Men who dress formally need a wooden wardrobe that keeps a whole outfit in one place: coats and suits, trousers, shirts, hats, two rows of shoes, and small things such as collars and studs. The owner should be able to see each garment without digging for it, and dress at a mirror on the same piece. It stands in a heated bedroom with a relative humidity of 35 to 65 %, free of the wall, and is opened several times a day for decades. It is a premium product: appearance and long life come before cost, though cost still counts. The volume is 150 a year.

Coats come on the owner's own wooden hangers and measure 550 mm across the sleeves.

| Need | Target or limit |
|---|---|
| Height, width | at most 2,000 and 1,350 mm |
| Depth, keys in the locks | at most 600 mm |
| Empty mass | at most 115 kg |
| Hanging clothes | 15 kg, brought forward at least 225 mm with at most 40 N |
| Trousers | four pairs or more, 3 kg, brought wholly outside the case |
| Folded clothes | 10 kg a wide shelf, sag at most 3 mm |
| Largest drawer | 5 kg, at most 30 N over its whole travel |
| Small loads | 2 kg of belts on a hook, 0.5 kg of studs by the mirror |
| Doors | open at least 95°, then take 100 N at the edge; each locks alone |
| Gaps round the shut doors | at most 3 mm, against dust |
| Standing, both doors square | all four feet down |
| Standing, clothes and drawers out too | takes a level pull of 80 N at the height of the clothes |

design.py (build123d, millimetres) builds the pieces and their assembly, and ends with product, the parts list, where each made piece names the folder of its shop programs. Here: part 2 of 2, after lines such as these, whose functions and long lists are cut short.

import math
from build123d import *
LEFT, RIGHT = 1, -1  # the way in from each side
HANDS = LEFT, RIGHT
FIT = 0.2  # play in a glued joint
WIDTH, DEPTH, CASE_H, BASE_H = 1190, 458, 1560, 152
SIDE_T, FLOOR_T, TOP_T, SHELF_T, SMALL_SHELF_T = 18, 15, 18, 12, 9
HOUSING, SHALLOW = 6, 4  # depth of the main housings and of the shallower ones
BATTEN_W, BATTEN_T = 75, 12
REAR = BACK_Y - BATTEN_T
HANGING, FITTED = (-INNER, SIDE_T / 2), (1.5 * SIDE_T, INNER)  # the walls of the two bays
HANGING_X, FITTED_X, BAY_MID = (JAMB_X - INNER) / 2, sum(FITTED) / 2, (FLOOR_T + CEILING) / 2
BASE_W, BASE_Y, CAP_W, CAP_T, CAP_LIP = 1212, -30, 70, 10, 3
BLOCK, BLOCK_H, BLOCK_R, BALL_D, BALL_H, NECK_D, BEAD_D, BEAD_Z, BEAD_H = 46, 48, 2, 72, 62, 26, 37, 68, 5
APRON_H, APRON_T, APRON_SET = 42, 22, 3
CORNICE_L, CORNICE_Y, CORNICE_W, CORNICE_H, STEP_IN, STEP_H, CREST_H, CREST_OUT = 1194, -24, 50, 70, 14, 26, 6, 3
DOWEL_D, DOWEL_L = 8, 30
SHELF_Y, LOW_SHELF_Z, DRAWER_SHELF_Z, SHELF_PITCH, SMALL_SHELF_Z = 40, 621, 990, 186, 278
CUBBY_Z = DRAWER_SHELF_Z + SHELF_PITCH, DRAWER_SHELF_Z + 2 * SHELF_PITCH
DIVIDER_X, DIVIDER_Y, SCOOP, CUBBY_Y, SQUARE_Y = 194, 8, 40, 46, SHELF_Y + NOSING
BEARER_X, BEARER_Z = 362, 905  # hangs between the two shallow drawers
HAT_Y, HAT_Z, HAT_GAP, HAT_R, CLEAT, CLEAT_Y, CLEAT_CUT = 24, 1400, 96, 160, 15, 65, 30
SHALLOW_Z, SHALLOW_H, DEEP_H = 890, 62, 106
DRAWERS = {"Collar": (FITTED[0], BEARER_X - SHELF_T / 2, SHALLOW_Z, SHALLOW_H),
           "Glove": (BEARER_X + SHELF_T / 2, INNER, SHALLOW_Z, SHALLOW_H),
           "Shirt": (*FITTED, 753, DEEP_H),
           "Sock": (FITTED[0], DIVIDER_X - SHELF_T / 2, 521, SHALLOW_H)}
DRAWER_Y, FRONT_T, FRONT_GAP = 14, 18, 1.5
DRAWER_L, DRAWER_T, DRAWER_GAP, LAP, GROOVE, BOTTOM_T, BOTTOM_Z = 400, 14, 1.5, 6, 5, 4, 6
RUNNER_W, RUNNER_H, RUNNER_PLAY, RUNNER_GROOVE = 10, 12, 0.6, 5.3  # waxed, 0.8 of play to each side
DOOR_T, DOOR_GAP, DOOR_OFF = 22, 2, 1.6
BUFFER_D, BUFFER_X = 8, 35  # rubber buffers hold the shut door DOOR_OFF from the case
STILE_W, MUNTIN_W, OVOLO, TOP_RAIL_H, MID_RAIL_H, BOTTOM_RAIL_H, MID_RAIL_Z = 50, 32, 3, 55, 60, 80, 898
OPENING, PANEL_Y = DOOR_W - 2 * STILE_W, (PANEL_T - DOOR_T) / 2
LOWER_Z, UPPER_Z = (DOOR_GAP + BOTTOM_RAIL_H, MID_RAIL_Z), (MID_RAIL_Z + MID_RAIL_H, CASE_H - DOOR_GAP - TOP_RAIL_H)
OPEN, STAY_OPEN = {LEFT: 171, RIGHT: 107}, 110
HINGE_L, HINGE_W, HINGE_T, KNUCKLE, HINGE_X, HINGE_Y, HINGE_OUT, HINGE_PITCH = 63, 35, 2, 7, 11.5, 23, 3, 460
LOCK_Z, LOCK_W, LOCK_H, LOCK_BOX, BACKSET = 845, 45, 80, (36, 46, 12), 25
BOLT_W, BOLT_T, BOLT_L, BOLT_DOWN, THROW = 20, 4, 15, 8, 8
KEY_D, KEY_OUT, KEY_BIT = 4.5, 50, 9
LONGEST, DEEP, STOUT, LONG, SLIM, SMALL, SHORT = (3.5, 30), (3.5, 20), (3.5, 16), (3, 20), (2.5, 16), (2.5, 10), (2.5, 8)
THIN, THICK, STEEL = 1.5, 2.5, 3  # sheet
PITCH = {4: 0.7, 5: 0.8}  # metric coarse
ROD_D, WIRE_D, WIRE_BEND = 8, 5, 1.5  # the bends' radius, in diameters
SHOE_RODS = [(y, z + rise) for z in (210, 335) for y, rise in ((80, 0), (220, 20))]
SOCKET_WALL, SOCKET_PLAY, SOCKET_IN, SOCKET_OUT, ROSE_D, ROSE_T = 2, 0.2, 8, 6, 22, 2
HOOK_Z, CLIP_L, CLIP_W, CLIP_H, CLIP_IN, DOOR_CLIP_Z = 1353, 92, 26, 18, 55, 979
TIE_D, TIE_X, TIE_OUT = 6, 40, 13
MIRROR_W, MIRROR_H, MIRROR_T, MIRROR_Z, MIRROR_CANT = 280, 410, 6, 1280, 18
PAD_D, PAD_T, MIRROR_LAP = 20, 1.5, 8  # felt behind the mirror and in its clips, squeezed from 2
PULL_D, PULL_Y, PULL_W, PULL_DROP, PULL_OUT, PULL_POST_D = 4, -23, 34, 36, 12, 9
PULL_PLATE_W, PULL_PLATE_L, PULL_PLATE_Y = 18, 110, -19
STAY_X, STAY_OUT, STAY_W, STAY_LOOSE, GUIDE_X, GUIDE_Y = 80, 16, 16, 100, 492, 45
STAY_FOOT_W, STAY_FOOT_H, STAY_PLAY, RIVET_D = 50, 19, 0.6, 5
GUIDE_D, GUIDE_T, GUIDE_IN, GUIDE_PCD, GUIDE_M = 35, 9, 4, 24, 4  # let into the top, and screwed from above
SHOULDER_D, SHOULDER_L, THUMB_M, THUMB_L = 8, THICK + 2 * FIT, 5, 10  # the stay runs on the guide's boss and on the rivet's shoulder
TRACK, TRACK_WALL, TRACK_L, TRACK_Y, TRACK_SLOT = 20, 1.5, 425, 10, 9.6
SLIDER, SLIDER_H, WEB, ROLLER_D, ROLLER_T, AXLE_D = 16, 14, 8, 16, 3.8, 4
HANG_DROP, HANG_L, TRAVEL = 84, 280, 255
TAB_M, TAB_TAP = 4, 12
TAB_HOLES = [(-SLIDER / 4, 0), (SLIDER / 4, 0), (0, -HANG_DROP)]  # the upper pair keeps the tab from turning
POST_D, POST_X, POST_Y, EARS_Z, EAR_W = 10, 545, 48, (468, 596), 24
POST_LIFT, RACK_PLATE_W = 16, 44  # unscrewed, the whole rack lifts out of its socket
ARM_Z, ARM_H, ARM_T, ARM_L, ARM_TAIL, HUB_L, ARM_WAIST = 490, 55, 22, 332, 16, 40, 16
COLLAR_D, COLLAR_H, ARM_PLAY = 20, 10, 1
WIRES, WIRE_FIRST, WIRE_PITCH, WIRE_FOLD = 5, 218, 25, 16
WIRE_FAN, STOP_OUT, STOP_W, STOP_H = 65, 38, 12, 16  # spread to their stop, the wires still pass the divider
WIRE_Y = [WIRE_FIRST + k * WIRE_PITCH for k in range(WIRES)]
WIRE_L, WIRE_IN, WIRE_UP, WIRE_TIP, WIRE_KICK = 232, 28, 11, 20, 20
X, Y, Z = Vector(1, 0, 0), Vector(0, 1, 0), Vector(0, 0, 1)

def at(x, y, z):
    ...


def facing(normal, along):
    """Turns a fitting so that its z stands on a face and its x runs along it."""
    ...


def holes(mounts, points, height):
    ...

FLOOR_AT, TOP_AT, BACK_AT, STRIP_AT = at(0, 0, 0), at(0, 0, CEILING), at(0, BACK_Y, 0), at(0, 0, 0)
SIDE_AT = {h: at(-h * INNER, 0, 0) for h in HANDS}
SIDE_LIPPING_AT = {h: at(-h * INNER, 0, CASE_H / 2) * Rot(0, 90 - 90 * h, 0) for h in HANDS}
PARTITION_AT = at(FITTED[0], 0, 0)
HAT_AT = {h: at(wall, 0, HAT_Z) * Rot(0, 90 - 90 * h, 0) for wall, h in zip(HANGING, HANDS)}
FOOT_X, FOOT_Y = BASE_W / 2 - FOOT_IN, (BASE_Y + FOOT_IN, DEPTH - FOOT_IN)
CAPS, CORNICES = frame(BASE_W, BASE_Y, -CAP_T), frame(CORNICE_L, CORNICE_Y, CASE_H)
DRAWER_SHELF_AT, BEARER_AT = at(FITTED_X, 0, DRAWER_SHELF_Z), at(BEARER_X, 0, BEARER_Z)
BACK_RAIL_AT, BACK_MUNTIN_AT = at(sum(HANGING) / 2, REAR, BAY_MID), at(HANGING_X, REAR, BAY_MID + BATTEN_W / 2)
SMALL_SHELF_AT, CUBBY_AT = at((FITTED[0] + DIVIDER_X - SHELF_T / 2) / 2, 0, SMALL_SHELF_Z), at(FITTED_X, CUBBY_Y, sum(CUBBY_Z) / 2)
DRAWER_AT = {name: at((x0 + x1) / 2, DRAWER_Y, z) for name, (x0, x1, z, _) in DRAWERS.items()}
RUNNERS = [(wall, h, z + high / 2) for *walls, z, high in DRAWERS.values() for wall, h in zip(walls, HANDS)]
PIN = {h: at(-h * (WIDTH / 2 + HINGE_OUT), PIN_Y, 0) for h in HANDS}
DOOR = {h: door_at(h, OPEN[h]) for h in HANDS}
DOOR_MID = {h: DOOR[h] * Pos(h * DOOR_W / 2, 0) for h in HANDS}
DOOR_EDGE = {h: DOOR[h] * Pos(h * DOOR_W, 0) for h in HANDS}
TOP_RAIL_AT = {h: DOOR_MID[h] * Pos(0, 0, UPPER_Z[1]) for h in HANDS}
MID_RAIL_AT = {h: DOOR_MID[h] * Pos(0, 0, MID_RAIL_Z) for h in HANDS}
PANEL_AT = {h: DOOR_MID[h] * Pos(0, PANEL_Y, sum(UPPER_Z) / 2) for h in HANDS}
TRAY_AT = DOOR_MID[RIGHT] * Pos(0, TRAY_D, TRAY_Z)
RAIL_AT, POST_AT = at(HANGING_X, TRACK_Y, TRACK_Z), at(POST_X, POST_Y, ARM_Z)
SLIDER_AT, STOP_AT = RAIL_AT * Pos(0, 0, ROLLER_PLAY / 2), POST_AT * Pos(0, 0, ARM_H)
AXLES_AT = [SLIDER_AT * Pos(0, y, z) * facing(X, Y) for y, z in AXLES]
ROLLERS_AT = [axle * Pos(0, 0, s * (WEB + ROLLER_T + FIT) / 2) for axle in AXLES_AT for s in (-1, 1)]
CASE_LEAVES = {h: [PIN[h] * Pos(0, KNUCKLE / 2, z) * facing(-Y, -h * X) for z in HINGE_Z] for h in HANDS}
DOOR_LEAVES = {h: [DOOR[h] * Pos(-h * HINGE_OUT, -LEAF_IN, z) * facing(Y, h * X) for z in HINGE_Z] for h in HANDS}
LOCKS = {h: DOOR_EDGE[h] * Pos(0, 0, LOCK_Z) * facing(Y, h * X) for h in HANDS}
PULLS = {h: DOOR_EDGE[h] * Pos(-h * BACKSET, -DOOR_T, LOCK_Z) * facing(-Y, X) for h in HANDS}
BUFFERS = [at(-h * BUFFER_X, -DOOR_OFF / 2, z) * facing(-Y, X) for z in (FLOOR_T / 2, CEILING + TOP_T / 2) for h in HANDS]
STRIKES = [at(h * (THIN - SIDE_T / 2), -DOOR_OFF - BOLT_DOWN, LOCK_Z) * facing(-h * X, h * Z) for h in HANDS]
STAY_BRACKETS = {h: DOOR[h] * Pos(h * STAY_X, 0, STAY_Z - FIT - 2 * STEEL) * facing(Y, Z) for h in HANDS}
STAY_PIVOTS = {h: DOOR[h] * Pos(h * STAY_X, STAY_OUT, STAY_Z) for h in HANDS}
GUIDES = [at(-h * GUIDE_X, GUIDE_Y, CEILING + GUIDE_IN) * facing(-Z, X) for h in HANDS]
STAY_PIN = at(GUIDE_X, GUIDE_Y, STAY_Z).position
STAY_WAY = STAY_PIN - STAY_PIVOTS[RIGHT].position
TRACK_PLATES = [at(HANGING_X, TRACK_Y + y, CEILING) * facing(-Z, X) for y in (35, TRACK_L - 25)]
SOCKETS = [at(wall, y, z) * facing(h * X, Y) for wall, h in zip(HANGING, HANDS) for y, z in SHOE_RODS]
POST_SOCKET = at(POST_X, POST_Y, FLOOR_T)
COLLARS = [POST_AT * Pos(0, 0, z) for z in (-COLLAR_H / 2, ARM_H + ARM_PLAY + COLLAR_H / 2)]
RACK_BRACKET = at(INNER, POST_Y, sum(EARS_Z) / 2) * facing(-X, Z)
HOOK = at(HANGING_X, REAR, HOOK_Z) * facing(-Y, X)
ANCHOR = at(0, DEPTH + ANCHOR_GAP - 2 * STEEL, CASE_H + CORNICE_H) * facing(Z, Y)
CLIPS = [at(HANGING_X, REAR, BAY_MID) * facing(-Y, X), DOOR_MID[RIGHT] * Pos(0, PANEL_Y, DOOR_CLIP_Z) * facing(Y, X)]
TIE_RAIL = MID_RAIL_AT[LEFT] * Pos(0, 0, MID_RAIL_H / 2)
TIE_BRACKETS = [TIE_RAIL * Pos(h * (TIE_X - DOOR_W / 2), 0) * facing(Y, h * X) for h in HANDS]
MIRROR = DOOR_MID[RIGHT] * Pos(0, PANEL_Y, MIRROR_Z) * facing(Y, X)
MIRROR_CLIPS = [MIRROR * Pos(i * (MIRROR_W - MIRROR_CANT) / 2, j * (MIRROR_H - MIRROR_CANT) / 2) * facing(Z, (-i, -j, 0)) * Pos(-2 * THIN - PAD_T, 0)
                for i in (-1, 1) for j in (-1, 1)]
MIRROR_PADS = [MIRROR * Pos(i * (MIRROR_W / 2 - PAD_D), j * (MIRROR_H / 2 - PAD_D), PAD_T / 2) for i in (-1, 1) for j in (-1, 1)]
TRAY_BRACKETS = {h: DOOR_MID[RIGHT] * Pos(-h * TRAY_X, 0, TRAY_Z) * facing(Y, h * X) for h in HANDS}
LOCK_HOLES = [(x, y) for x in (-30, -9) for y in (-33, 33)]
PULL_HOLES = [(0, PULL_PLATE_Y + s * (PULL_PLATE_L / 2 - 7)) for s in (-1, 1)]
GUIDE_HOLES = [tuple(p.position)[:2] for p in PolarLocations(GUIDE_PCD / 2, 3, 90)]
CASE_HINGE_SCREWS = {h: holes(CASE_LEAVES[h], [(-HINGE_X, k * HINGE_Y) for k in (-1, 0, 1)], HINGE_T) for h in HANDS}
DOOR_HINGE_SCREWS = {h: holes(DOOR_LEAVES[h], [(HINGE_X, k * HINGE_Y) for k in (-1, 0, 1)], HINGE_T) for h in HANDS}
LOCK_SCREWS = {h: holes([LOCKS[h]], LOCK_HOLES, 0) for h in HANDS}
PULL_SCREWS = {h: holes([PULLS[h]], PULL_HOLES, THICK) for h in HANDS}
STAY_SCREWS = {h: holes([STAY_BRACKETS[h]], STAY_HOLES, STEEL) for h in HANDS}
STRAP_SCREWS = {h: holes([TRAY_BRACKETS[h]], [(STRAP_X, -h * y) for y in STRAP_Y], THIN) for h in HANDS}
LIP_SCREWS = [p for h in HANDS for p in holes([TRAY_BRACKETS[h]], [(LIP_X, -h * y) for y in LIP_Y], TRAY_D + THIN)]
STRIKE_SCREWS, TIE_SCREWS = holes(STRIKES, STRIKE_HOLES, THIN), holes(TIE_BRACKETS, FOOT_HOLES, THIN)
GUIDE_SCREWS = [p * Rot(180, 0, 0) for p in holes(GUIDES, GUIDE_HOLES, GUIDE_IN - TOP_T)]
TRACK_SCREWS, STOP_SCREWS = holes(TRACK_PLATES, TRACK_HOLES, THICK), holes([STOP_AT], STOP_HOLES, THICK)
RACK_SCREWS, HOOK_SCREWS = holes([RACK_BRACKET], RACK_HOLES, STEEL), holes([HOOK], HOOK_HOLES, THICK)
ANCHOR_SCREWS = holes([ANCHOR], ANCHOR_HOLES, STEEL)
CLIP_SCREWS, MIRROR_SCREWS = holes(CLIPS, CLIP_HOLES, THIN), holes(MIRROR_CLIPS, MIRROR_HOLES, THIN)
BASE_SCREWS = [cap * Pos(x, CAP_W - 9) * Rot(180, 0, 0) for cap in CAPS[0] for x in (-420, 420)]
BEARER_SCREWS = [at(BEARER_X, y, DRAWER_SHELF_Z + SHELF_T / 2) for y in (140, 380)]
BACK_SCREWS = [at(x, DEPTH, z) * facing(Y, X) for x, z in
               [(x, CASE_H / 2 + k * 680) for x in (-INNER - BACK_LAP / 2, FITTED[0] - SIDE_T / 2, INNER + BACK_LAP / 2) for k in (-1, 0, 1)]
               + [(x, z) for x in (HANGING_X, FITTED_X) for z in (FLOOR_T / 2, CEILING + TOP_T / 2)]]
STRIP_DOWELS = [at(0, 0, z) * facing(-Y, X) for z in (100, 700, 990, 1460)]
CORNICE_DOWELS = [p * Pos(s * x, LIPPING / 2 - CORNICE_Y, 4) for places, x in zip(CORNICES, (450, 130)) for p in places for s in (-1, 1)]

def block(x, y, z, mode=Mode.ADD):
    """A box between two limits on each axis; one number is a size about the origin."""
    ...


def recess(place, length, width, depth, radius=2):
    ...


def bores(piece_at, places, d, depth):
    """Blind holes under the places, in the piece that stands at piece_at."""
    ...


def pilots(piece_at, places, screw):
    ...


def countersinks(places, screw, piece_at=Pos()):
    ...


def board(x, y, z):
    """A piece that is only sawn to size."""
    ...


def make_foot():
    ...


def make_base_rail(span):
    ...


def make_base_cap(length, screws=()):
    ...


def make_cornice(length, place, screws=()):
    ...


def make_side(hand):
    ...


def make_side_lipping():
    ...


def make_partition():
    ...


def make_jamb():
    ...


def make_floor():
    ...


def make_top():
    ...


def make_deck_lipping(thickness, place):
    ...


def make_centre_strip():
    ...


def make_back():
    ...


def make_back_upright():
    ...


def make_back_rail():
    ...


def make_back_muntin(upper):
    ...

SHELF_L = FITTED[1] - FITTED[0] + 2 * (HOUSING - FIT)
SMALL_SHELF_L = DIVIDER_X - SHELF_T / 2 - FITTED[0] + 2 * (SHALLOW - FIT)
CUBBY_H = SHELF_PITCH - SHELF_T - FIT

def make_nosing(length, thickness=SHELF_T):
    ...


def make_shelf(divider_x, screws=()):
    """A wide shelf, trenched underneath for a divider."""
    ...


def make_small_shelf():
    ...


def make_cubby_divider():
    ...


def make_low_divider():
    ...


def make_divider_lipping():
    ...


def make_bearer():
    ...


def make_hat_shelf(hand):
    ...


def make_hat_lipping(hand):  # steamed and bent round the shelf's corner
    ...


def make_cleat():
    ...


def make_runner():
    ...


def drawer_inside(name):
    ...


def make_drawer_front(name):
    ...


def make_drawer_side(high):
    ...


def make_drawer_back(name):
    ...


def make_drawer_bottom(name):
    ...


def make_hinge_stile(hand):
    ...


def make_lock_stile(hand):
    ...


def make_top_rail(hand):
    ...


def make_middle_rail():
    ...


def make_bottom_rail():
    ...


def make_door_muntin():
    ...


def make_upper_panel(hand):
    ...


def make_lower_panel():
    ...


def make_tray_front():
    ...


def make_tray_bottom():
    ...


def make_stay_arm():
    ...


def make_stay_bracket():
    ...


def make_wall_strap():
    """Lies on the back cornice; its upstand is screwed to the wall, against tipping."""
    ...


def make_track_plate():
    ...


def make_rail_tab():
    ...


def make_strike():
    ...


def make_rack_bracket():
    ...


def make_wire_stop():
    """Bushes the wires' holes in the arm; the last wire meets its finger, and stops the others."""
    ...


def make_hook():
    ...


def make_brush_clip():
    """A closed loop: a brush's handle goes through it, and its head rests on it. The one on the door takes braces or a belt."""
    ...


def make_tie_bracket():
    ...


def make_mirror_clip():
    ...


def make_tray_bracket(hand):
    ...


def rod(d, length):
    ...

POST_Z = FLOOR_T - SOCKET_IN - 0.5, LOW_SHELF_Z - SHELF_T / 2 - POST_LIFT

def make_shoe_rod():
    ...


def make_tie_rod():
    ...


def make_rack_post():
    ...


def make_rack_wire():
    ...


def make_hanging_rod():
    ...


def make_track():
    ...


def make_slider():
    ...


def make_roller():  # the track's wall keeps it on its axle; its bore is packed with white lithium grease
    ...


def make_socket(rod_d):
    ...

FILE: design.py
def make_guide_plate():  # its boss takes the stay's pull; the thumb screw only keeps the stay on it
    with BuildPart() as guide:
        Cylinder(GUIDE_D / 2, GUIDE_T, align=(Align.CENTER, Align.CENTER, Align.MIN))
        Cylinder(SHOULDER_D / 2, GUIDE_T + SHOULDER_L, align=(Align.CENTER, Align.CENTER, Align.MIN))
        Hole(THUMB_M / 2)
        with Locations(*GUIDE_HOLES):
            Hole(GUIDE_M / 2)
    return guide.part


def make_rack_collar():
    with BuildPart() as collar:
        Cylinder(COLLAR_D / 2, COLLAR_H)
        Hole((POST_D + SOCKET_PLAY) / 2)
        bores(Pos(), [Pos(-COLLAR_D / 2, 0) * facing(-X, Y)], TAB_M, COLLAR_D / 2)
    return collar.part


def make_rack_arm():
    with BuildPart() as arm:
        block(ARM_T, (-ARM_TAIL, ARM_L), (0, ARM_H))
        recess(Pos(ARM_T / 2, HUB_L + ARM_L / 2, 0) * facing(X, Y), ARM_L, 2 * ARM_WAIST, ARM_T, 12)
        Hole(POST_D / 2 + 0.25)
        bores(Pos(), [Pos(0, y, ARM_H) for y in WIRE_Y], WIRE_D + 0.3, WIRE_IN)
        pilots(POST_AT, STOP_SCREWS, SLIM)
    return arm.part


# Bought parts

def make_wood_screw(d, length):
    with BuildPart() as screw:
        with BuildSketch(Plane.XZ):
            Polygon((0, 0), (0, -length), (0.1, -length), (d / 2, 1.2 * d - length), (d / 2, -d / 2), (d, 0), align=None)
        revolve()
        block(2 * d, d / 4, d / 2, Mode.SUBTRACT)
    return screw.part


def make_button_screw():
    with BuildPart() as screw:
        with BuildSketch(Plane.XZ):
            with BuildLine():
                Polyline((1.6, 2.2), (0, 2.2), (0, -10), (2, -10), (2, 0), (3.8, 0))
                RadiusArc((3.8, 0), (1.6, 2.2), -3.5)
            make_face()
        revolve()
        with BuildSketch(Plane.XY.offset(2.2)):
            RegularPolygon(1.25, 6, major_radius=False)
        extrude(amount=-1.3, mode=Mode.SUBTRACT)
    return screw.part


def make_set_screw():
    with BuildPart() as screw:
        Cylinder(2, 5, align=(Align.CENTER, Align.CENTER, Align.MAX))
    return screw.part


def make_countersunk_screw():  # M4 x 20
    with BuildPart() as screw:
        with BuildSketch(Plane.XZ):
            Polygon((0, 0), (0, -20), (2, -20), (2, -2.48), (4.48, 0), align=None)
        revolve()
        with BuildSketch():
            RegularPolygon(1.25, 6, major_radius=False)
        extrude(amount=-1.5, mode=Mode.SUBTRACT)
    return screw.part


def make_thumb_screw():  # wing screw DIN 316, M5
    across, high, boss_h, seat_d, top_d, wing_t, lobe = 26, 13, 6.5, 11, 9, 2.8, 4.3
    with BuildPart() as screw:
        Cone(seat_d / 2, top_d / 2, boss_h, align=(Align.CENTER, Align.CENTER, Align.MIN))
        with BuildSketch(Plane.XZ):
            with Locations((across / 2 - lobe, high - lobe)):
                Circle(lobe)
            with Locations((top_d / 4, boss_h / 2)):
                Rectangle(top_d / 4, boss_h - 2)
            make_hull()
            mirror(about=Plane.YZ)
        extrude(amount=wing_t / 2, both=True)
        Cylinder(THUMB_M / 2, THUMB_L, align=(Align.CENTER, Align.CENTER, Align.MAX))
    return screw.part


def make_axle():  # dowel pin ISO 8734
    lead = 0.63
    with BuildPart() as pin:
        Cylinder(AXLE_D / 2, SLIDER, align=(Align.CENTER, Align.CENTER, Align.MIN))
        fillet(pin.edges().sort_by(Axis.Z)[-1], 0.08 * AXLE_D)
        chamfer(pin.edges().sort_by(Axis.Z)[0], lead * math.tan(math.radians(15)), lead, reference=pin.faces().sort_by(Axis.Z)[0])
    return pin.part


def make_rivet():  # z = 0 is its shoulder, which is set tight on the bracket
    head_d, head_h, tail_d, tail_h = 12, 2, 7.5, 2.5
    with BuildPart() as rivet:
        for d, z, high in ((head_d, SHOULDER_L, head_h), (SHOULDER_D, 0, SHOULDER_L), (RIVET_D, -STEEL, STEEL), (tail_d, -STEEL - tail_h, tail_h)):
            with Locations((0, 0, z + high / 2)):
                Cylinder(d / 2, high)
        fillet([row[0] for row in (rivet.edges().group_by(Axis.Z)[k] for k in (0, -1))], 1)
    return rivet.part


def make_pull_plate():
    with BuildPart() as plate:
        with BuildSketch():
            with Locations((0, PULL_PLATE_Y)):
                SlotOverall(PULL_PLATE_L, PULL_PLATE_W, rotation=90)
            Circle(KEY_D / 2 + 0.5, mode=Mode.SUBTRACT)
            SlotCenterPoint((0, -KEY_BIT / 2), (0, 0), 3, mode=Mode.SUBTRACT)
        extrude(amount=THICK)
        with Locations((0, PULL_Y)):
            Cylinder(PULL_POST_D / 2, PULL_OUT + PULL_POST_D / 2, align=(Align.CENTER, Align.CENTER, Align.MIN))
        fillet(plate.edges().group_by(Axis.Z)[-1], 2)
        with Locations(Pos(0, PULL_Y, PULL_OUT) * facing(X, Y)):
            Hole(PULL_D / 2 + 0.1)
        countersinks([Pos(*p, THICK) for p in PULL_HOLES], SLIM)
    return plate.part


def make_pull():  # the drop ring; its top bar turns in the plate's post
    with BuildSketch() as outline:
        with Locations((0, -PULL_DROP / 2)):
            RectangleRounded(PULL_W, PULL_DROP, (PULL_W - PULL_POST_D - 1) / 2)
    with BuildPart() as ring:
        with BuildSketch(Plane.YZ):
            Circle(PULL_D / 2)
        sweep(path=outline.wire())
    return ring.part


def make_clip_felt():
    with BuildPart() as felt:
        block((0, PAD_T + MIRROR_LAP), PAD_D, (0, MIRROR_T + PAD_T))
        fillet(felt.edges().filter_by(Axis.Y).group_by(Axis.Z)[-1].sort_by(Axis.X)[0], THIN)
        block((PAD_T, PAD_T + MIRROR_LAP), PAD_D, (0, MIRROR_T), Mode.SUBTRACT)
    return felt.part

def make_hinge_leaf(side):
    """side -1 is the fixed leaf, with the pin."""
    pitch, pin = HINGE_L / 5, Pos(0, 0, KNUCKLE / 2) * Rot(90, 0, 0)
    with BuildPart() as leaf:
        block((side * (KNUCKLE / 2 + 0.2), side * HINGE_W / 2), HINGE_L, (0, HINGE_T))
        fillet(leaf.edges().filter_by(Axis.Z).group_by(Axis.X)[-1 if side > 0 else 0], 2)
        for k in (-1, 1) if side > 0 else (-2, 0, 2):
            wide = pitch - 0.15 * (abs(k) < 2)
            with Locations((0, k * pitch)):
                block((0, side * KNUCKLE), wide, (0, HINGE_T))
                with Locations(pin):
                    Cylinder(KNUCKLE / 2, wide)
        with Locations(pin):
            Cylinder(1.53 if side > 0 else 1.5, HINGE_L, mode=Mode.SUBTRACT if side > 0 else Mode.ADD)
        with Locations(*[(side * HINGE_X, k * HINGE_Y, HINGE_T) for k in (-1, 0, 1)]):
            CounterSinkHole(1.95, 3.5, counter_sink_angle=90)
    return leaf.part


def make_lock_case():  # one turn of the key throws the bolt
    wide, high, deep = LOCK_BOX
    with BuildPart() as case:
        block((-wide, 0), high, (-deep, 0))
        fillet(case.edges().filter_by(Axis.Z).group_by(Axis.X)[0], 3.5)
        with BuildSketch():
            with Locations((-LOCK_W / 2, 0)):
                RectangleRounded(LOCK_W, LOCK_H, 2)
        extrude(amount=-THIN)
        with Locations((0, 0, -BOLT_DOWN)):
            block((-BOLT_L, 0), BOLT_W + FIT, BOLT_T + FIT, Mode.SUBTRACT)
        with Locations((-BACKSET, 0, -BOLT_DOWN + 1.5)):  # two-way keyhole, and the room that the bit turns in
            Hole(KEY_D / 2 + 0.05)
            Cylinder(KEY_BIT + 0.5, 6.2, mode=Mode.SUBTRACT)
            block(2.5, 2 * KEY_BIT + 1, (-deep, 0), Mode.SUBTRACT)
        countersinks([Pos(p) for p in LOCK_HOLES], SMALL)
    return case.part


def make_lock_bolt():
    return board((-BOLT_L, 0), BOLT_W, (-BOLT_DOWN - BOLT_T / 2, -BOLT_DOWN + BOLT_T / 2))

def make_key():
    """z = 0 is the door's outside."""
    with BuildPart() as key:
        with Locations((0, 0, 1 - DOOR_T)):
            Cylinder(KEY_D / 2, DOOR_T + KEY_OUT - 17, align=(Align.CENTER, Align.CENTER, Align.MIN))
        with Locations((0, 0, BOLT_DOWN - 1.5 - DOOR_T)):
            block(2, (-KEY_BIT, 0), 6)
        with BuildSketch(Plane.YZ):
            with Locations((0, KEY_OUT - 9)):
                Ellipse(11.5, 9)
                Ellipse(8, 5.5, mode=Mode.SUBTRACT)
        extrude(amount=1.5, both=True)
    return key.part


def make_mirror():
    with BuildPart() as glass:
        with BuildSketch() as outline:
            Rectangle(MIRROR_W, MIRROR_H)
            chamfer(outline.vertices(), MIRROR_CANT)
        extrude(amount=MIRROR_T)
        chamfer(glass.edges().group_by(Axis.Z)[-1], THIN)
    return glass.part


def copies(piece, places):
    """One piece in each of the places; a dict holds the left door's and then the right door's."""
    if isinstance(places, dict):
        places = [p for group in places.values() for p in (group if isinstance(group, list) else [group])]
    return [place * piece for place in places]


def drawer_sides(names):
    return [DRAWER_AT[n] * Pos(-h * drawer_inside(n) / 2, LAP + DRAWER_L / 2) * Rot(0, 0, 90 - 90 * h) for n in names for h in HANDS]


APRON_OUT = BLOCK / 2 - APRON_SET - APRON_T / 2
DROPS = {h: PULLS[h] * Pos(0, PULL_Y, PULL_OUT) for h in HANDS}
WIRES_AT = [STOP_AT * Pos(0, y) * Rot(0, 0, 180 - WIRE_FOLD) for y in WIRE_Y]
STAY_ARMS = [STAY_PIVOTS[LEFT] * Rot(0, 0, STAY_LOOSE),
             Pos(STAY_PIVOTS[RIGHT].position) * facing(Z, STAY_WAY)]

if __name__ == "__main__":
    longest, deep, stout, long, slim, small, short = (make_wood_screw(*size) for size in (LONGEST, DEEP, STOUT, LONG, SLIM, SMALL, SHORT))
    assembly = Compound(children=[
        *copies(make_foot(), [Pos(i * FOOT_X, FOOT_Y[j]) * Rot(0, 0, 90 * k) for k, (i, j) in enumerate([(-1, 0), (1, 0), (1, 1), (-1, 1)])]),  # Foot
        *copies(make_base_rail(2 * FOOT_X), [at(0, y - h * APRON_OUT, -CAP_T) for y, h in zip(FOOT_Y, HANDS)]),  # Long base rail
        *copies(make_base_rail(FOOT_Y[1] - FOOT_Y[0]), [at(-h * (FOOT_X + APRON_OUT), sum(FOOT_Y) / 2, -CAP_T) * Rot(0, 0, 90) for h in HANDS]),  # Short base rail
        *copies(make_base_cap(BASE_W, BASE_SCREWS[:2]), CAPS[0]),  # Long base cap
        *copies(make_base_cap(DEPTH - BASE_Y), CAPS[1]),  # Short base cap
        CORNICES[0][0] * make_cornice(CORNICE_L, CORNICES[0][0]),  # Front cornice
        CORNICES[0][1] * make_cornice(CORNICE_L, CORNICES[0][1], ANCHOR_SCREWS),  # Back cornice
        *copies(make_cornice(DEPTH - CORNICE_Y, CORNICES[1][0]), CORNICES[1]),  # Short cornice
        FLOOR_AT * make_floor(),  # Floor
        TOP_AT * make_top(),  # Top
        SIDE_AT[LEFT] * make_side(LEFT),  # Left side
        SIDE_AT[RIGHT] * make_side(RIGHT),  # Right side
        PARTITION_AT * make_partition(),  # Partition
        FLOOR_AT * make_deck_lipping(FLOOR_T, FLOOR_AT),  # Floor lipping
        TOP_AT * make_deck_lipping(TOP_T, TOP_AT),  # Top lipping
        *copies(make_side_lipping(), SIDE_LIPPING_AT),  # Side lipping
        STRIP_AT * make_jamb(),  # Jamb
        STRIP_AT * make_centre_strip(),  # Centre strip
        BACK_AT * make_back(),  # Back
        *copies(make_back_upright(), [at(x, REAR, BAY_MID) for x in [x + h * BATTEN_W / 2 for bay in (HANGING, FITTED) for x, h in zip(bay, HANDS)] + [FITTED_X]]),  # Back upright
        BACK_RAIL_AT * make_back_rail(),  # Back rail
        BACK_MUNTIN_AT * make_back_muntin(True),  # Upper back muntin
        at(HANGING_X, REAR, FLOOR_T + FIT) * make_back_muntin(False),  # Lower back muntin
        at(FITTED_X, 0, LOW_SHELF_Z) * make_shelf(DIVIDER_X),  # Low shelf
        DRAWER_SHELF_AT * make_shelf(BEARER_X, BEARER_SCREWS),  # Drawer shelf
        *copies(make_shelf(FITTED_X), [at(FITTED_X, 0, z) * Rot(0, turn, 0) for z, turn in zip(CUBBY_Z, (180, 0))]),  # Cubby shelf
        *copies(make_nosing(SHELF_L), [at(FITTED_X, SHELF_Y, z) for z in (LOW_SHELF_Z, DRAWER_SHELF_Z, *CUBBY_Z)]),  # Shelf nosing
        SMALL_SHELF_AT * make_small_shelf(),  # Small shelf
        SMALL_SHELF_AT * Pos(0, SHELF_Y) * make_nosing(SMALL_SHELF_L, SMALL_SHELF_T),  # Small shelf nosing
        CUBBY_AT * make_cubby_divider(),  # Cubby divider
        CUBBY_AT * Rot(0, 90, 0) * make_nosing(CUBBY_H),  # Cubby nosing
        at(DIVIDER_X, 0, 0) * make_low_divider(),  # Low divider
        at(DIVIDER_X, 0, 0) * make_divider_lipping(),  # Divider lipping
        BEARER_AT * make_bearer(),  # Bearer
        HAT_AT[LEFT] * make_hat_shelf(LEFT),  # Left hat shelf
        HAT_AT[RIGHT] * make_hat_shelf(RIGHT),  # Right hat shelf
        HAT_AT[LEFT] * make_hat_lipping(LEFT),  # Left hat lipping
        HAT_AT[RIGHT] * make_hat_lipping(RIGHT),  # Right hat lipping
        *copies(make_cleat(), [at(x + h * CLEAT / 2, 0, HAT_Z - SHELF_T / 2) for x, h in zip(HANGING, HANDS)]),  # Cleat
        *copies(make_runner(), [at(x + h * (RUNNER_W / 2 - SHALLOW), DRAWER_Y + LAP, z) for x, h, z in RUNNERS]),  # Runner
        DRAWER_AT["Collar"] * make_drawer_front("Collar"),  # Collar drawer front
        DRAWER_AT["Collar"] * make_drawer_back("Collar"),  # Collar drawer back
        DRAWER_AT["Collar"] * make_drawer_bottom("Collar"),  # Collar drawer bottom
        DRAWER_AT["Glove"] * make_drawer_front("Glove"),  # Glove drawer front
        DRAWER_AT["Glove"] * make_drawer_back("Glove"),  # Glove drawer back
        DRAWER_AT["Glove"] * make_drawer_bottom("Glove"),  # Glove drawer bottom
        DRAWER_AT["Shirt"] * make_drawer_front("Shirt"),  # Shirt drawer front
        DRAWER_AT["Shirt"] * make_drawer_back("Shirt"),  # Shirt drawer back
        DRAWER_AT["Shirt"] * make_drawer_bottom("Shirt"),  # Shirt drawer bottom
        DRAWER_AT["Sock"] * make_drawer_front("Sock"),  # Sock drawer front
        DRAWER_AT["Sock"] * make_drawer_back("Sock"),  # Sock drawer back
        DRAWER_AT["Sock"] * make_drawer_bottom("Sock"),  # Sock drawer bottom
        *copies(make_drawer_side(SHALLOW_H), drawer_sides(["Collar", "Glove", "Sock"])),  # Shallow drawer side
        *copies(make_drawer_side(DEEP_H), drawer_sides(["Shirt"])),  # Deep drawer side
        DOOR[LEFT] * make_hinge_stile(LEFT),  # Left hinge stile
        DOOR[RIGHT] * make_hinge_stile(RIGHT),  # Right hinge stile
        DOOR_EDGE[LEFT] * make_lock_stile(LEFT),  # Left lock stile
        DOOR_EDGE[RIGHT] * make_lock_stile(RIGHT),  # Right lock stile
        TOP_RAIL_AT[LEFT] * make_top_rail(LEFT),  # Left top rail
        TOP_RAIL_AT[RIGHT] * make_top_rail(RIGHT),  # Right top rail
        *copies(make_middle_rail(), MID_RAIL_AT),  # Middle rail
        *copies(make_bottom_rail(), [DOOR_MID[h] * Pos(0, 0, DOOR_GAP) for h in HANDS]),  # Bottom rail
        *copies(make_door_muntin(), [DOOR_MID[h] * Pos(-MUNTIN_W / 2, 0, sum(LOWER_Z) / 2) * Rot(0, 90, 0) for h in HANDS]),  # Door muntin
        PANEL_AT[LEFT] * make_upper_panel(LEFT),  # Left upper panel
        PANEL_AT[RIGHT] * make_upper_panel(RIGHT),  # Right upper panel
        *copies(make_lower_panel(), [DOOR_MID[h] * Pos(s * h * (OPENING + MUNTIN_W) / 4, PANEL_Y, sum(LOWER_Z) / 2) for h in HANDS for s in (-1, 1)]),  # Lower panel
        TRAY_AT * make_tray_front(),  # Tray front
        TRAY_AT * make_tray_bottom(),  # Tray bottom
        TRAY_BRACKETS[LEFT] * make_tray_bracket(LEFT),  # Outer tray bracket
        TRAY_BRACKETS[RIGHT] * make_tray_bracket(RIGHT),  # Inner tray bracket
        MIRROR * Pos(0, 0, PAD_T) * make_mirror(),  # Mirror
        *copies(rod(PAD_D, PAD_T), MIRROR_PADS),  # Mirror pad
        *copies(make_mirror_clip(), MIRROR_CLIPS),  # Mirror clip
        *copies(make_clip_felt(), [p * Pos(2 * THIN, 0, PAD_T) for p in MIRROR_CLIPS]),  # Clip felt
        TIE_RAIL * Pos(0, TIE_OUT) * Rot(0, 90, 0) * make_tie_rod(),  # Tie rod
        *copies(make_tie_bracket(), TIE_BRACKETS),  # Tie bracket
        *copies(make_hinge_leaf(-1), CASE_LEAVES),  # Case hinge leaf
        *copies(make_hinge_leaf(1), DOOR_LEAVES),  # Door hinge leaf
        *copies(make_lock_case(), LOCKS),  # Lock case
        *copies(make_lock_bolt(), LOCKS),  # Lock bolt
        *copies(make_key(), PULLS),  # Key
        *copies(make_strike(), STRIKES),  # Strike
        *copies(rod(BUFFER_D, DOOR_OFF), BUFFERS),  # Door buffer
        *copies(make_pull_plate(), PULLS),  # Pull plate
        *copies(make_pull(), DROPS),  # Pull
        *copies(make_stay_bracket(), STAY_BRACKETS),  # Stay bracket
        *copies(make_stay_arm(), STAY_ARMS),  # Stay arm
        *copies(make_rivet(), [STAY_PIVOTS[h] * Pos(0, 0, -FIT) for h in HANDS]),  # Stay rivet
        *copies(make_guide_plate(), GUIDES),  # Guide plate
        *copies(make_thumb_screw(), [p * Pos(0, 0, GUIDE_T + SHOULDER_L) for p in GUIDES]),  # Thumb screw
        RAIL_AT * make_track(),  # Track
        *copies(make_track_plate(), TRACK_PLATES),  # Track plate
        SLIDER_AT * make_slider(),  # Slider
        *copies(make_axle(), [p * Pos(0, 0, -SLIDER / 2) for p in AXLES_AT]),  # Axle
        *copies(make_roller(), ROLLERS_AT),  # Roller
        SLIDER_AT * make_hanging_rod(),  # Hanging rod
        SLIDER_AT * facing(-Y, X) * make_rail_tab(),  # Rail tab
        *copies(make_button_screw(), holes([SLIDER_AT * facing(-Y, X)], TAB_HOLES, THICK)),  # Tab screw
        *copies(make_shoe_rod(), [at(sum(HANGING) / 2, y, z) * Rot(0, 90, 0) for y, z in SHOE_RODS]),  # Shoe rod
        *copies(make_socket(ROD_D), SOCKETS),  # Rod socket
        POST_SOCKET * make_socket(POST_D),  # Post socket
        HOOK * make_hook(),  # Double hook

        *copies(make_brush_clip(), [p * Pos(0, 0, CLIP_H - THIN) for p in CLIPS]),  # Brush clip
        at(POST_X, POST_Y, sum(POST_Z) / 2) * make_rack_post(),  # Rack post
        RACK_BRACKET * make_rack_bracket(),  # Rack bracket
        *copies(make_rack_collar(), COLLARS),  # Rack collar
        *copies(make_set_screw(), [p * Pos(-COLLAR_D / 2, 0) * facing(-X, Y) for p in COLLARS]),  # Collar screw
        POST_AT * make_rack_arm(),  # Rack arm
        STOP_AT * make_wire_stop(),  # Wire stop
        *copies(make_rack_wire(), WIRES_AT),  # Rack wire
        *copies(rod(DOWEL_D, DOWEL_L), STRIP_DOWELS + CORNICE_DOWELS),  # Dowel
        *copies(longest, CASE_HINGE_SCREWS),  # Case hinge screw
        ANCHOR * make_wall_strap(),  # Wall strap
        *copies(longest, ANCHOR_SCREWS),  # Cornice screw
        *copies(stout, DOOR_HINGE_SCREWS),  # Door hinge screw

        *copies(deep, STAY_SCREWS),  # Stay screw
        *copies(make_countersunk_screw(), GUIDE_SCREWS),  # Guide screw
        *copies(stout, TRACK_SCREWS),  # Ceiling screw
        *copies(stout, RACK_SCREWS),  # Rack screw
        *copies(long, BASE_SCREWS),  # Base screw
        *copies(long, BEARER_SCREWS),  # Bearer screw
        *copies(long, BACK_SCREWS),  # Back screw
        *copies(small, LOCK_SCREWS),  # Lock screw
        *copies(slim, PULL_SCREWS),  # Pull screw
        *copies(small, STRIKE_SCREWS),  # Strike screw
        *copies(small, STRAP_SCREWS),  # Strap screw
        *copies(small, LIP_SCREWS),  # Tray screw
        *copies(slim, TIE_SCREWS),  # Tie screw
        *copies(slim, STOP_SCREWS),  # Stop screw
        *copies(small, HOOK_SCREWS),  # Hook screw
        *copies(short, CLIP_SCREWS),  # Clip screw
        *copies(short, MIRROR_SCREWS),  # Mirror screw
    ])

    def some(piece, count=1, group=0):
        """Names of the copies of a piece, counted off in groups."""
        return [f"{piece}-{group * count + k + 1}" for k in range(count)]

    def one(*pieces, group=0):
        return [some(piece, 1, group)[0] for piece in pieces]

    def join(how, first, others):
        return [[a, b, how] for a in first for b in others]

    def put(names, way=None, travel=40):
        return {"put": names} if way is None else {"put": names, "from": list(way), "travel": travel}

    def aside(group, steps, way, travel):
        return [{"group": group, "steps": steps}, put(["@" + group], way, travel)]

    def lipped(panel, side=-Y):
        return [put([panel]), put([lippings[panel]], side)]

    def way(place, local):
        return (place * Pos(local)).position - place.position

    def hinge(name, on, place, axis, limits, **more):
        return {"name": name, "type": "hinge", "on": on, "moves": name, "at": place.position, "axis": axis, "range": limits, **more}

    def slide(name, on, place, axis, travel, **more):
        return {**hinge(name, on, place, axis, [0, travel], **more), "type": "slide"}

    made = {  # material and finish; on wood the finish is the colour of its stain or veneer
        ("mahogany", "rosewood"): "Foot, Long base rail, Short base rail, Long base cap, Short base cap, Front cornice, Back cornice, Short cornice, Centre strip",
        ("mahogany", "mahogany"): "Left hinge stile, Right hinge stile, Left lock stile, Right lock stile, Left top rail, Right top rail, Middle rail, "
                                  "Bottom rail, Door muntin, Tray front, Tray bottom, Collar drawer front, Glove drawer front, Cleat, Side lipping",
        ("mahogany", "cherry"): "Shirt drawer front, Sock drawer front",
        ("oak", "oak"): "Back upright, Back rail, Upper back muntin, Lower back muntin, Shallow drawer side, Deep drawer side, Rack arm, "
                        + ", ".join(f"{name} drawer back" for name in DRAWERS),
        ("oak", "teak"): "Floor lipping, Top lipping, Jamb, Shelf nosing, Small shelf nosing, Cubby nosing, Divider lipping, "
                         "Left hat lipping, Right hat lipping, Bearer",
        ("beech", "beech"): "Runner",
        ("plywood", "mahogany"): "Left side, Right side",
        ("plywood", "cherry"): "Left upper panel, Right upper panel, Lower panel",
        ("plywood", "teak"): "Floor, Top, Partition, Low shelf, Drawer shelf, Cubby shelf, Small shelf, Cubby divider, "
                             "Low divider, Left hat shelf, Right hat shelf",
        ("plywood", "oak"): "Back, " + ", ".join(f"{name} drawer bottom" for name in DRAWERS),
        ("brass C260", "nickel"): "Outer tray bracket, Inner tray bracket, Mirror clip, Tie rod, Tie bracket, Strike, "
                                  "Stay arm, Rail tab, Shoe rod, Double hook, Brush clip, Rack post, Rack wire, Wire stop",
        ("brass C360", "nickel"): "Guide plate, Rod socket, Post socket, Rack collar",
        ("brass C360", "brass"): "Roller",
        ("structural steel S355", "nickel"): "Stay bracket, Rack bracket, Wall strap",  # cold-forming sheet S355MC, for the tight bends
        ("structural steel S355", "blackened steel"): "Hanging rod, Slider",
        ("mild steel S235", "blackened steel"): "Track, Track plate"}
    pieces = {name: {"folder": name.lower().replace(" ", "_"), "material": material, "finish": finish}
              for (material, finish), names in made.items() for name in names.split(", ")}
    for (d, length), uses in ((LONGEST, "Case hinge, Cornice"), (DEEP, "Stay"), (STOUT, "Door hinge, Ceiling, Rack"), (LONG, "Base, Bearer, Back"),
                              (SLIM, "Tie, Pull, Stop"), (SMALL, "Lock, Strike, Strap, Tray, Hook"), (SHORT, "Clip, Mirror")):
        pieces |= {f"{use} screw": {"bought": f"WOOD {d}x{length}", "finish": "nickel"} for use in uses.split(", ")}
    butt, lock, handle = ({"bought": name, "material": "brass", "finish": "nickel"} for name in (
        "solid drawn brass butt hinge 63 x 35 x 2, 3 screws a leaf", "cut cupboard lock 80 x 45, two levers, backset 25, throw 8, with bow key",
        "drop ring handle 38 x 40 on a keyhole plate 110 x 18"))
    felt = {"material": "felt", "finish": "dark green felt", "grams": 0.2}
    pieces |= {"Case hinge leaf": {**butt, "grams": 28}, "Door hinge leaf": {**butt, "grams": 21},
               "Lock case": {**lock, "grams": 95}, "Lock bolt": {**lock, "grams": 12}, "Key": {**lock, "grams": 11},
               "Pull plate": {**handle, "grams": 45}, "Pull": {**handle, "grams": 13},
               "Mirror": {"bought": "bevelled plate mirror 280 x 410 x 6, corners cut off 18 x 18, safety backed", "material": "glass",
                          "finish": "chrome", "grams": 1700},
               "Mirror pad": {"bought": "self-adhesive felt pad 20 x 2", **felt}, "Clip felt": {"bought": "self-adhesive felt strip 20 x 16 x 2", **felt},
               "Door buffer": {"bought": "self-adhesive rubber buffer 8 x 1.6", "material": "rubber", "finish": "dark brown rubber", "grams": 0.1},
               "Dowel": {"bought": "wood dowel 8 x 30, beech, plain", "material": "beech", "finish": "beech", "grams": 1},
               "Axle": {"bought": "hardened dowel pin 4 m6 x 16, steel, ISO 8734", "material": "hardened steel, 60 HRC", "finish": "ground steel", "grams": 1.6},
               "Stay rivet": {"bought": "steel shoulder rivet, shoulder 8 x 2.9, shank 5 x 8.5", "material": "steel", "finish": "nickel", "grams": 4, "set": True},
               "Thumb screw": {"bought": "wing screw M5 x 10, DIN 316, zinc steel", "material": "malleable iron and steel 4.6", "finish": "zinc steel", "grams": 7.4,
                               "threads": [{"male": True, "d": THUMB_M, "pitch": PITCH[THUMB_M], "from": (0, 0, -THUMB_L), "to": (0, 0, 0)}]},
               "Guide screw": {"bought": "ISO10642 M4x20"}, "Tab screw": {"bought": "ISO7380 M4x10", "finish": "nickel"},
               "Collar screw": {"bought": "ISO4026 M4x5"}}

    # The base, the case and what is fixed in it
    feet, cornices, sockets = some("Foot", 4), one("Front cornice", "Back cornice") + some("Short cornice", 2), some("Rod socket", 8) + one("Post socket")
    rails, caps = some("Long base rail", 2) + some("Short base rail", 2), some("Long base cap", 2) + some("Short base cap", 2)
    decks, sides, partition, hats = one("Floor", "Top"), one("Left side", "Right side"), one("Partition"), one("Left hat shelf", "Right hat shelf")
    shelves, runners, dowels = one("Low shelf", "Drawer shelf") + some("Cubby shelf", 2), some("Runner", 8), some("Dowel", 12)
    muntins, inserts = one("Upper back muntin", "Lower back muntin"), one("Low divider", "Small shelf", "Cubby divider")
    rollers, axles, buffers = some("Roller", 4), some("Axle", 2), some("Door buffer", 4)
    lippings = dict(zip(decks + partition + hats + inserts + sides + shelves,
                        one("Floor lipping", "Top lipping", "Jamb", "Left hat lipping", "Right hat lipping", "Divider lipping", "Small shelf nosing", "Cubby nosing")
                        + some("Side lipping", 2) + some("Shelf nosing", 4)))
    runner_walls = one("Partition", "Bearer", "Bearer", "Right side", "Partition", "Right side", "Partition", "Low divider")
    joins = [[rail, feet[k], "glue"] for rail, ends in zip(rails, ((0, 1), (2, 3), (0, 3), (1, 2))) for k in ends]
    joins += [[a, b, "glue"] for a, b in [*zip(caps, rails), *zip(runners, runner_walls), *lippings.items(), *zip(some("Cleat", 2), hats)]]
    for first, others in [(decks, sides + partition), (decks[:1], caps + inserts[:1] + sockets[8:]), (decks[1:], cornices + dowels[6:]),
                          (one("Floor lipping"), caps[:1] + buffers[:2]), (one("Top lipping"), cornices[:1] + dowels[4:6] + buffers[2:]),
                          (shelves, sides[1:] + partition), (inserts[:1], shelves[:1]), (one("Bearer"), shelves[1:2]),
                          (inserts[2:], shelves[2:]), (inserts[1:2], partition + inserts[:1]),
                          (sides[:1], hats[:1] + one("Cleat") + sockets[:4]), (partition, hats[1:] + one("Cleat", group=1) + sockets[4:8]),
                          (one("Centre strip"), dowels[:4]), (one("Jamb"), one("Centre strip") + dowels[:4]),
                          *[([cornice], some("Dowel", 2, 2 + k)) for k, cornice in enumerate(cornices)],
                          (one("Back"), some("Back upright", 5) + one("Back rail") + muntins)]:
        joins += join("glue", first, others)
    joins += join("weld", one("Track"), some("Track plate", 2)) + join("solder", one("Slider"), one("Hanging rod"))  # TIG; a torch silver braze
    joins += join("press", axles, one("Slider"))
    order = [put(feet), put(rails, Z, 60), put(caps[:2], Z), put(caps[2:], Z), *aside("floor", lipped(decks[0]), Z, 40), put(some("Base screw", 4), -Z),
             put(sockets[8:], Z), *aside("partition", [*lipped(partition[0]), put(sockets[4:8], -X), put(runners[:1] + runners[4::2], X)], Z, 40),
             *aside("right side", [*lipped(sides[1]), put([runners[3], runners[5]], -X)], X, 80),
             put(some("Shoe rod", 4), -X, 600), *aside("left side", [*lipped(sides[0]), put(sockets[:4], X)], -X, 60),
             {"group": "track", "steps": [put(one("Track")), put(some("Track plate", 2), Z)]},
             *aside("top", [*lipped(decks[1]), put(some("Guide plate", 2), -Z), put(some("Guide screw", 6), Z),
                            *aside("rail", [put(one("Slider")), put(one("Hanging rod"), -Z), put(axles, X), put(rollers[::2], -X), put(rollers[1::2], X),
                                            put(["@track"], -Y, TRACK_L + 20), put(one("Rail tab"), -Y), put(some("Tab screw", 3), -Y)], -Z, 40),
                            put(some("Ceiling screw", 4), -Z)], Z, 160),
             put(dowels[4:], Z), put(cornices[:2], Z), put(cornices[2:], Z), put(dowels[:4] + buffers, -Y),
             *aside("strip", [put(one("Centre strip")), put(one("Strike"), -X), put(one("Strike", group=1), X),
                              put(some("Strike screw", 2), -X), put(some("Strike screw", 2, 1), X)], -Y, 60),
             *aside("drawer shelf", [*lipped(shelves[1]), *aside("bearer", [put(one("Bearer")), put(runners[1:2], -X), put(runners[2:3], X)], -Z, 40),
                                     put(some("Bearer screw", 2), Z)], Y, DEPTH),
             *[step for panel in shelves[:1] + shelves[2:] + hats for step in aside(panel.lower(), lipped(panel), Y, DEPTH)], put(some("Cleat", 2), -Z),
             *aside("divider", [*lipped(inserts[0]), put(runners[7:], -X)], Y, DEPTH),
             *[step for panel in inserts[1:] for step in aside(panel.lower(), lipped(panel), Y, DEPTH)],
             *aside("back", [put(one("Back")), put(some("Back upright", 5), -Y), put(one("Back rail"), -Y), put(muntins, -Y),
                             put(one("Double hook", "Brush clip"), -Y), put(some("Hook screw", 2) + some("Clip screw", 2), -Y)], Y, 80),
             put(some("Back screw", len(BACK_SCREWS)), Y),
             {"group": "rack", "steps": [put(one("Rack bracket")),
                                         *aside("arm", [put(one("Rack arm")), put(one("Wire stop"), Z), put(some("Stop screw", 2), Z)], -X, 100),
                                         put(some("Rack collar", 2), -X), put(one("Rack post"), Z, 620), put(some("Collar screw", 2), -X),
                                         put(some("Rack wire", WIRES), Z)]},
             {"put": ["@rack"], "path": [(0, 0, POST_LIFT - 1), (0, -DEPTH, 0)]}, {"put": some("Rack screw", 4), "path": [(-60, 0, 0), (0, -150, 0)]}]
    bodies = {"case": one("Floor"), "rail": one("Slider", "Hanging rod", "Rail tab") + some("Tab screw", 3) + axles,
              "rack": one("Rack arm", "Wire stop") + some("Stop screw", 2)}
    joints = [slide("rail", "case", RAIL_AT, -Y, TRAVEL), hinge("rack", "case", POST_AT, Z, [-3.6, 115.5])]  # the post may turn with the arm
    couples, spread = [], WIRE_FAN - WIRE_FOLD
    for k, place in enumerate(ROLLERS_AT):
        name = f"roller {k + 1}"
        bodies[name] = [rollers[k]]
        joints += [{"name": name, "type": "hinge", "on": "rail", "moves": name, "at": place.position, "axis": X}]
        couples += [{"follows": name, "drive": "rail", "between": [rollers[k], "Track-1"], "friction": True}]
    for k, place in enumerate(WIRES_AT):
        bodies[f"wire {k + 1}"] = one("Rack wire", group=k)
        joints += [hinge(f"wire {k + 1}", "rack", place, -Z, [0, spread + 4 * (k < WIRES - 1)], lifts_off=True,
                         after={f"wire {j + 1}": spread for j in range(WIRES - 1, k, -1)})]

    # The doors
    for k, (hand, side) in enumerate(zip(HANDS, ("Left", "Right"))):
        door, stay, bolt, key, drop = (f"{side.lower()} {what}" for what in ("door", "stay", "bolt", "key", "pull"))
        across, inward = way(DOOR[hand], hand * X), way(DOOR[hand], Y)
        stiles, panels = one(f"{side} hinge stile", f"{side} lock stile"), some("Lower panel", 2, k)
        bars, muntin = one("Bottom rail", "Middle rail", group=k) + one(f"{side} top rail"), one("Door muntin", group=k)
        pull, leaves = one("Pull plate", "Pull", group=k), some("Door hinge leaf", 4, k)
        screws, stay_screws = some("Lock screw", 4, k) + some("Door hinge screw", 12, k), some("Stay screw", 3, k)
        joins += join("glue", stiles + muntin, bars[:2]) + join("glue", stiles, bars[2:]) + [[*one("Stay rivet", "Stay bracket", group=k), "stake"]]
        if hand == LEFT:
            fittings = one("Tie rod") + some("Tie bracket", 2) + some("Tie screw", 2)
            joins += join("solder", fittings[:1], fittings[1:3])
            fit = [*aside("tie rail", [put(fittings[:1]), put(fittings[1:2], -across), put(fittings[2:3], across)], inward, 40), put(fittings[3:], inward)]
        else:
            clips, small_screws = some("Mirror clip", 4) + one("Brush clip", group=1), some("Mirror screw", 8) + some("Clip screw", 2, 1)
            tray = one("Tray front", "Tray bottom", "Outer tray bracket", "Inner tray bracket") + some("Tray screw", 4)
            pads, felts = some("Mirror pad", 4), some("Clip felt", 4)
            fittings = one("Mirror") + pads + felts + clips + small_screws + tray + some("Strap screw", 4)
            joins += [[*tray[:2], "glue"], *join("glue", one("Right upper panel"), pads), *[[*pair, "glue"] for pair in zip(felts, clips)]]  # self-adhesive felt
            fit = [put(pads, inward), put(one("Mirror"), inward),
                   *[step for lining, clip in zip(felts, clips) for step in aside(clip.lower(), [put([clip]), put([lining], -inward)], inward, 40)],
                   put(clips[4:], inward), put(small_screws, inward),
                   *aside("tray", [put(tray[:1]), put(tray[1:2], -inward), put(tray[2:4], inward, 90), put(tray[4:], inward)], inward, 90),
                   put(some("Strap screw", 4), inward)]
        order += [*aside(door, [
            put(muntin), put(panels[:1], -across), put(panels[1:], across), put(bars[:1], -Z), put(bars[1:2], Z), put(one(f"{side} upper panel"), Z),
            put(bars[2:], Z), put(stiles[:1], -across), put(stiles[1:], across), put(one("Lock case", "Lock bolt", group=k), inward),
            put(pull, -inward), put(some("Pull screw", 2, k), -inward),
            put(leaves + some("Case hinge leaf", 4, k), inward), put(screws, inward)], -Y, 200),
            put(some("Case hinge screw", 12, k), -Y), *fit,
            *aside(stay, [put(one("Stay bracket", group=k)), put(one("Stay arm", group=k), Z), put(one("Stay rivet", group=k), Z)], -Z, 40),
            put(stay_screws, inward), put(one("Thumb screw", group=k), -Z), put(one("Key", group=k), -inward)]
        bodies |= {door: stiles + bars + muntin + panels + one(f"{side} upper panel") + one("Lock case", "Stay bracket", "Stay rivet", group=k)
                   + pull[:1] + leaves + screws + stay_screws + some("Pull screw", 2, k) + fittings,
                   stay: one("Stay arm", group=k), bolt: one("Lock bolt", group=k), key: one("Key", group=k), drop: pull[1:]}
        joints += [hinge(door, "case", PIN[hand], -hand * Z, [-OPEN[hand], 24.6 if hand == LEFT else STAY_OPEN - OPEN[hand]],
                         **({"after": {stay: -STAY_LOOSE}} if hand == LEFT else {})),
                   hinge(stay, door, STAY_PIVOTS[hand], Z, [-102.5, 83] if hand == LEFT else [-2, 104]),  # the right arm follows its door
                   hinge(drop, door, DROPS[hand], way(PULLS[hand], -X), [0, 90], holds_by="hand"),
                   hinge(key, door, PULLS[hand], -hand * inward, [0, 360]), slide(bolt, door, LOCKS[hand], across, THROW)]

    # The drawers
    for name, kind, k in (("Collar", "Shallow", 0), ("Glove", "Shallow", 1), ("Sock", "Shallow", 2), ("Shirt", "Deep", 0)):
        drawer, cheeks = f"{name.lower()} drawer", some(f"{kind} drawer side", 2, k)
        front, back, bottom = one(*(f"{name} drawer {part}" for part in ("front", "back", "bottom")))
        bodies[drawer] = [front, back, bottom, *cheeks]
        joins += join("glue", [front, back, bottom], cheeks) + join("glue", [bottom], [front, back])
        joints += [slide(drawer, "case", DRAWER_AT[name], -Y, DRAWER_L, comes_out=True)]
        order += aside(drawer, [put([front]), put([bottom], Y), put([back], Z), put(cheeks[:1], -X), put(cheeks[1:], X)], -Y, DEPTH)
    order += [put(one("Wall strap"), Z), put(some("Cornice screw", 2), Z)]  # on delivery

    drawn_out = {"rail": TRAVEL, "shirt drawer": 260, "collar drawer": 170, "glove drawer": 110, "sock drawer": 150, "rack": 90}
    fanned = {f"wire {k + 1}": spread for k in range(WIRES)}
    product = {
        "name": "Fitted gentleman's wardrobe", "yearly": 150, "pieces": pieces, "bodies": bodies, "joins": joins, "joints": joints, "couples": couples, "order": order,
        "loops": [{"between": ["right stay", "case"], "type": "slot", "at": STAY_PIN, "axis": Z, "along": STAY_WAY.normalized()}],
        "stops": [{"joint": "right door", "at": STAY_OPEN - OPEN[RIGHT], "between": ["Stay arm-2", "Guide plate-2"]},
                  {"joint": "left door", "at": -OPEN[LEFT], "between": ["Left lock stile-1", buffers[0]]},
                  {"joint": "right door", "at": -OPEN[RIGHT], "between": ["Right lock stile-1", buffers[1]]},
                  {"joint": f"wire {WIRES}", "at": spread, "between": [f"Rack wire-{WIRES}", "Wire stop-1"]},
                  {"joint": "rail", "at": TRAVEL, "between": ["Hanging rod-1", "Track-1"]}, {"joint": "rail", "at": 0, "between": ["Rail tab-1", "Track-1"]}],
        "carries": [{"on": one("Hanging rod"), "newtons": 150}, {"on": one("Low shelf"), "newtons": 100}, {"on": one("Drawer shelf"), "newtons": 100},
                    {"on": one("Shirt drawer bottom"), "newtons": 50}, {"on": one("Rack arm"), "newtons": 30}],
        "spec": {"work": [{"drive": "rail", "by": "hand", "out": "rail", "travel": TRAVEL}], "loads": [{"joint": "right door", "newtons": 100}]},
        "show": [{"move": drawn_out, "seconds": 1.4}, {"move": fanned, "seconds": 0.8},
                 {"move": {**dict.fromkeys(drawn_out, 0), "left stay": -STAY_LOOSE}, "seconds": 1.4},
                 {"move": {"left door": -OPEN[LEFT], "right door": -OPEN[RIGHT]}, "seconds": 1.8},
                 {"move": {"left key": 360, "right key": 360, "left bolt": THROW, "right bolt": THROW}, "seconds": 0.8}]}
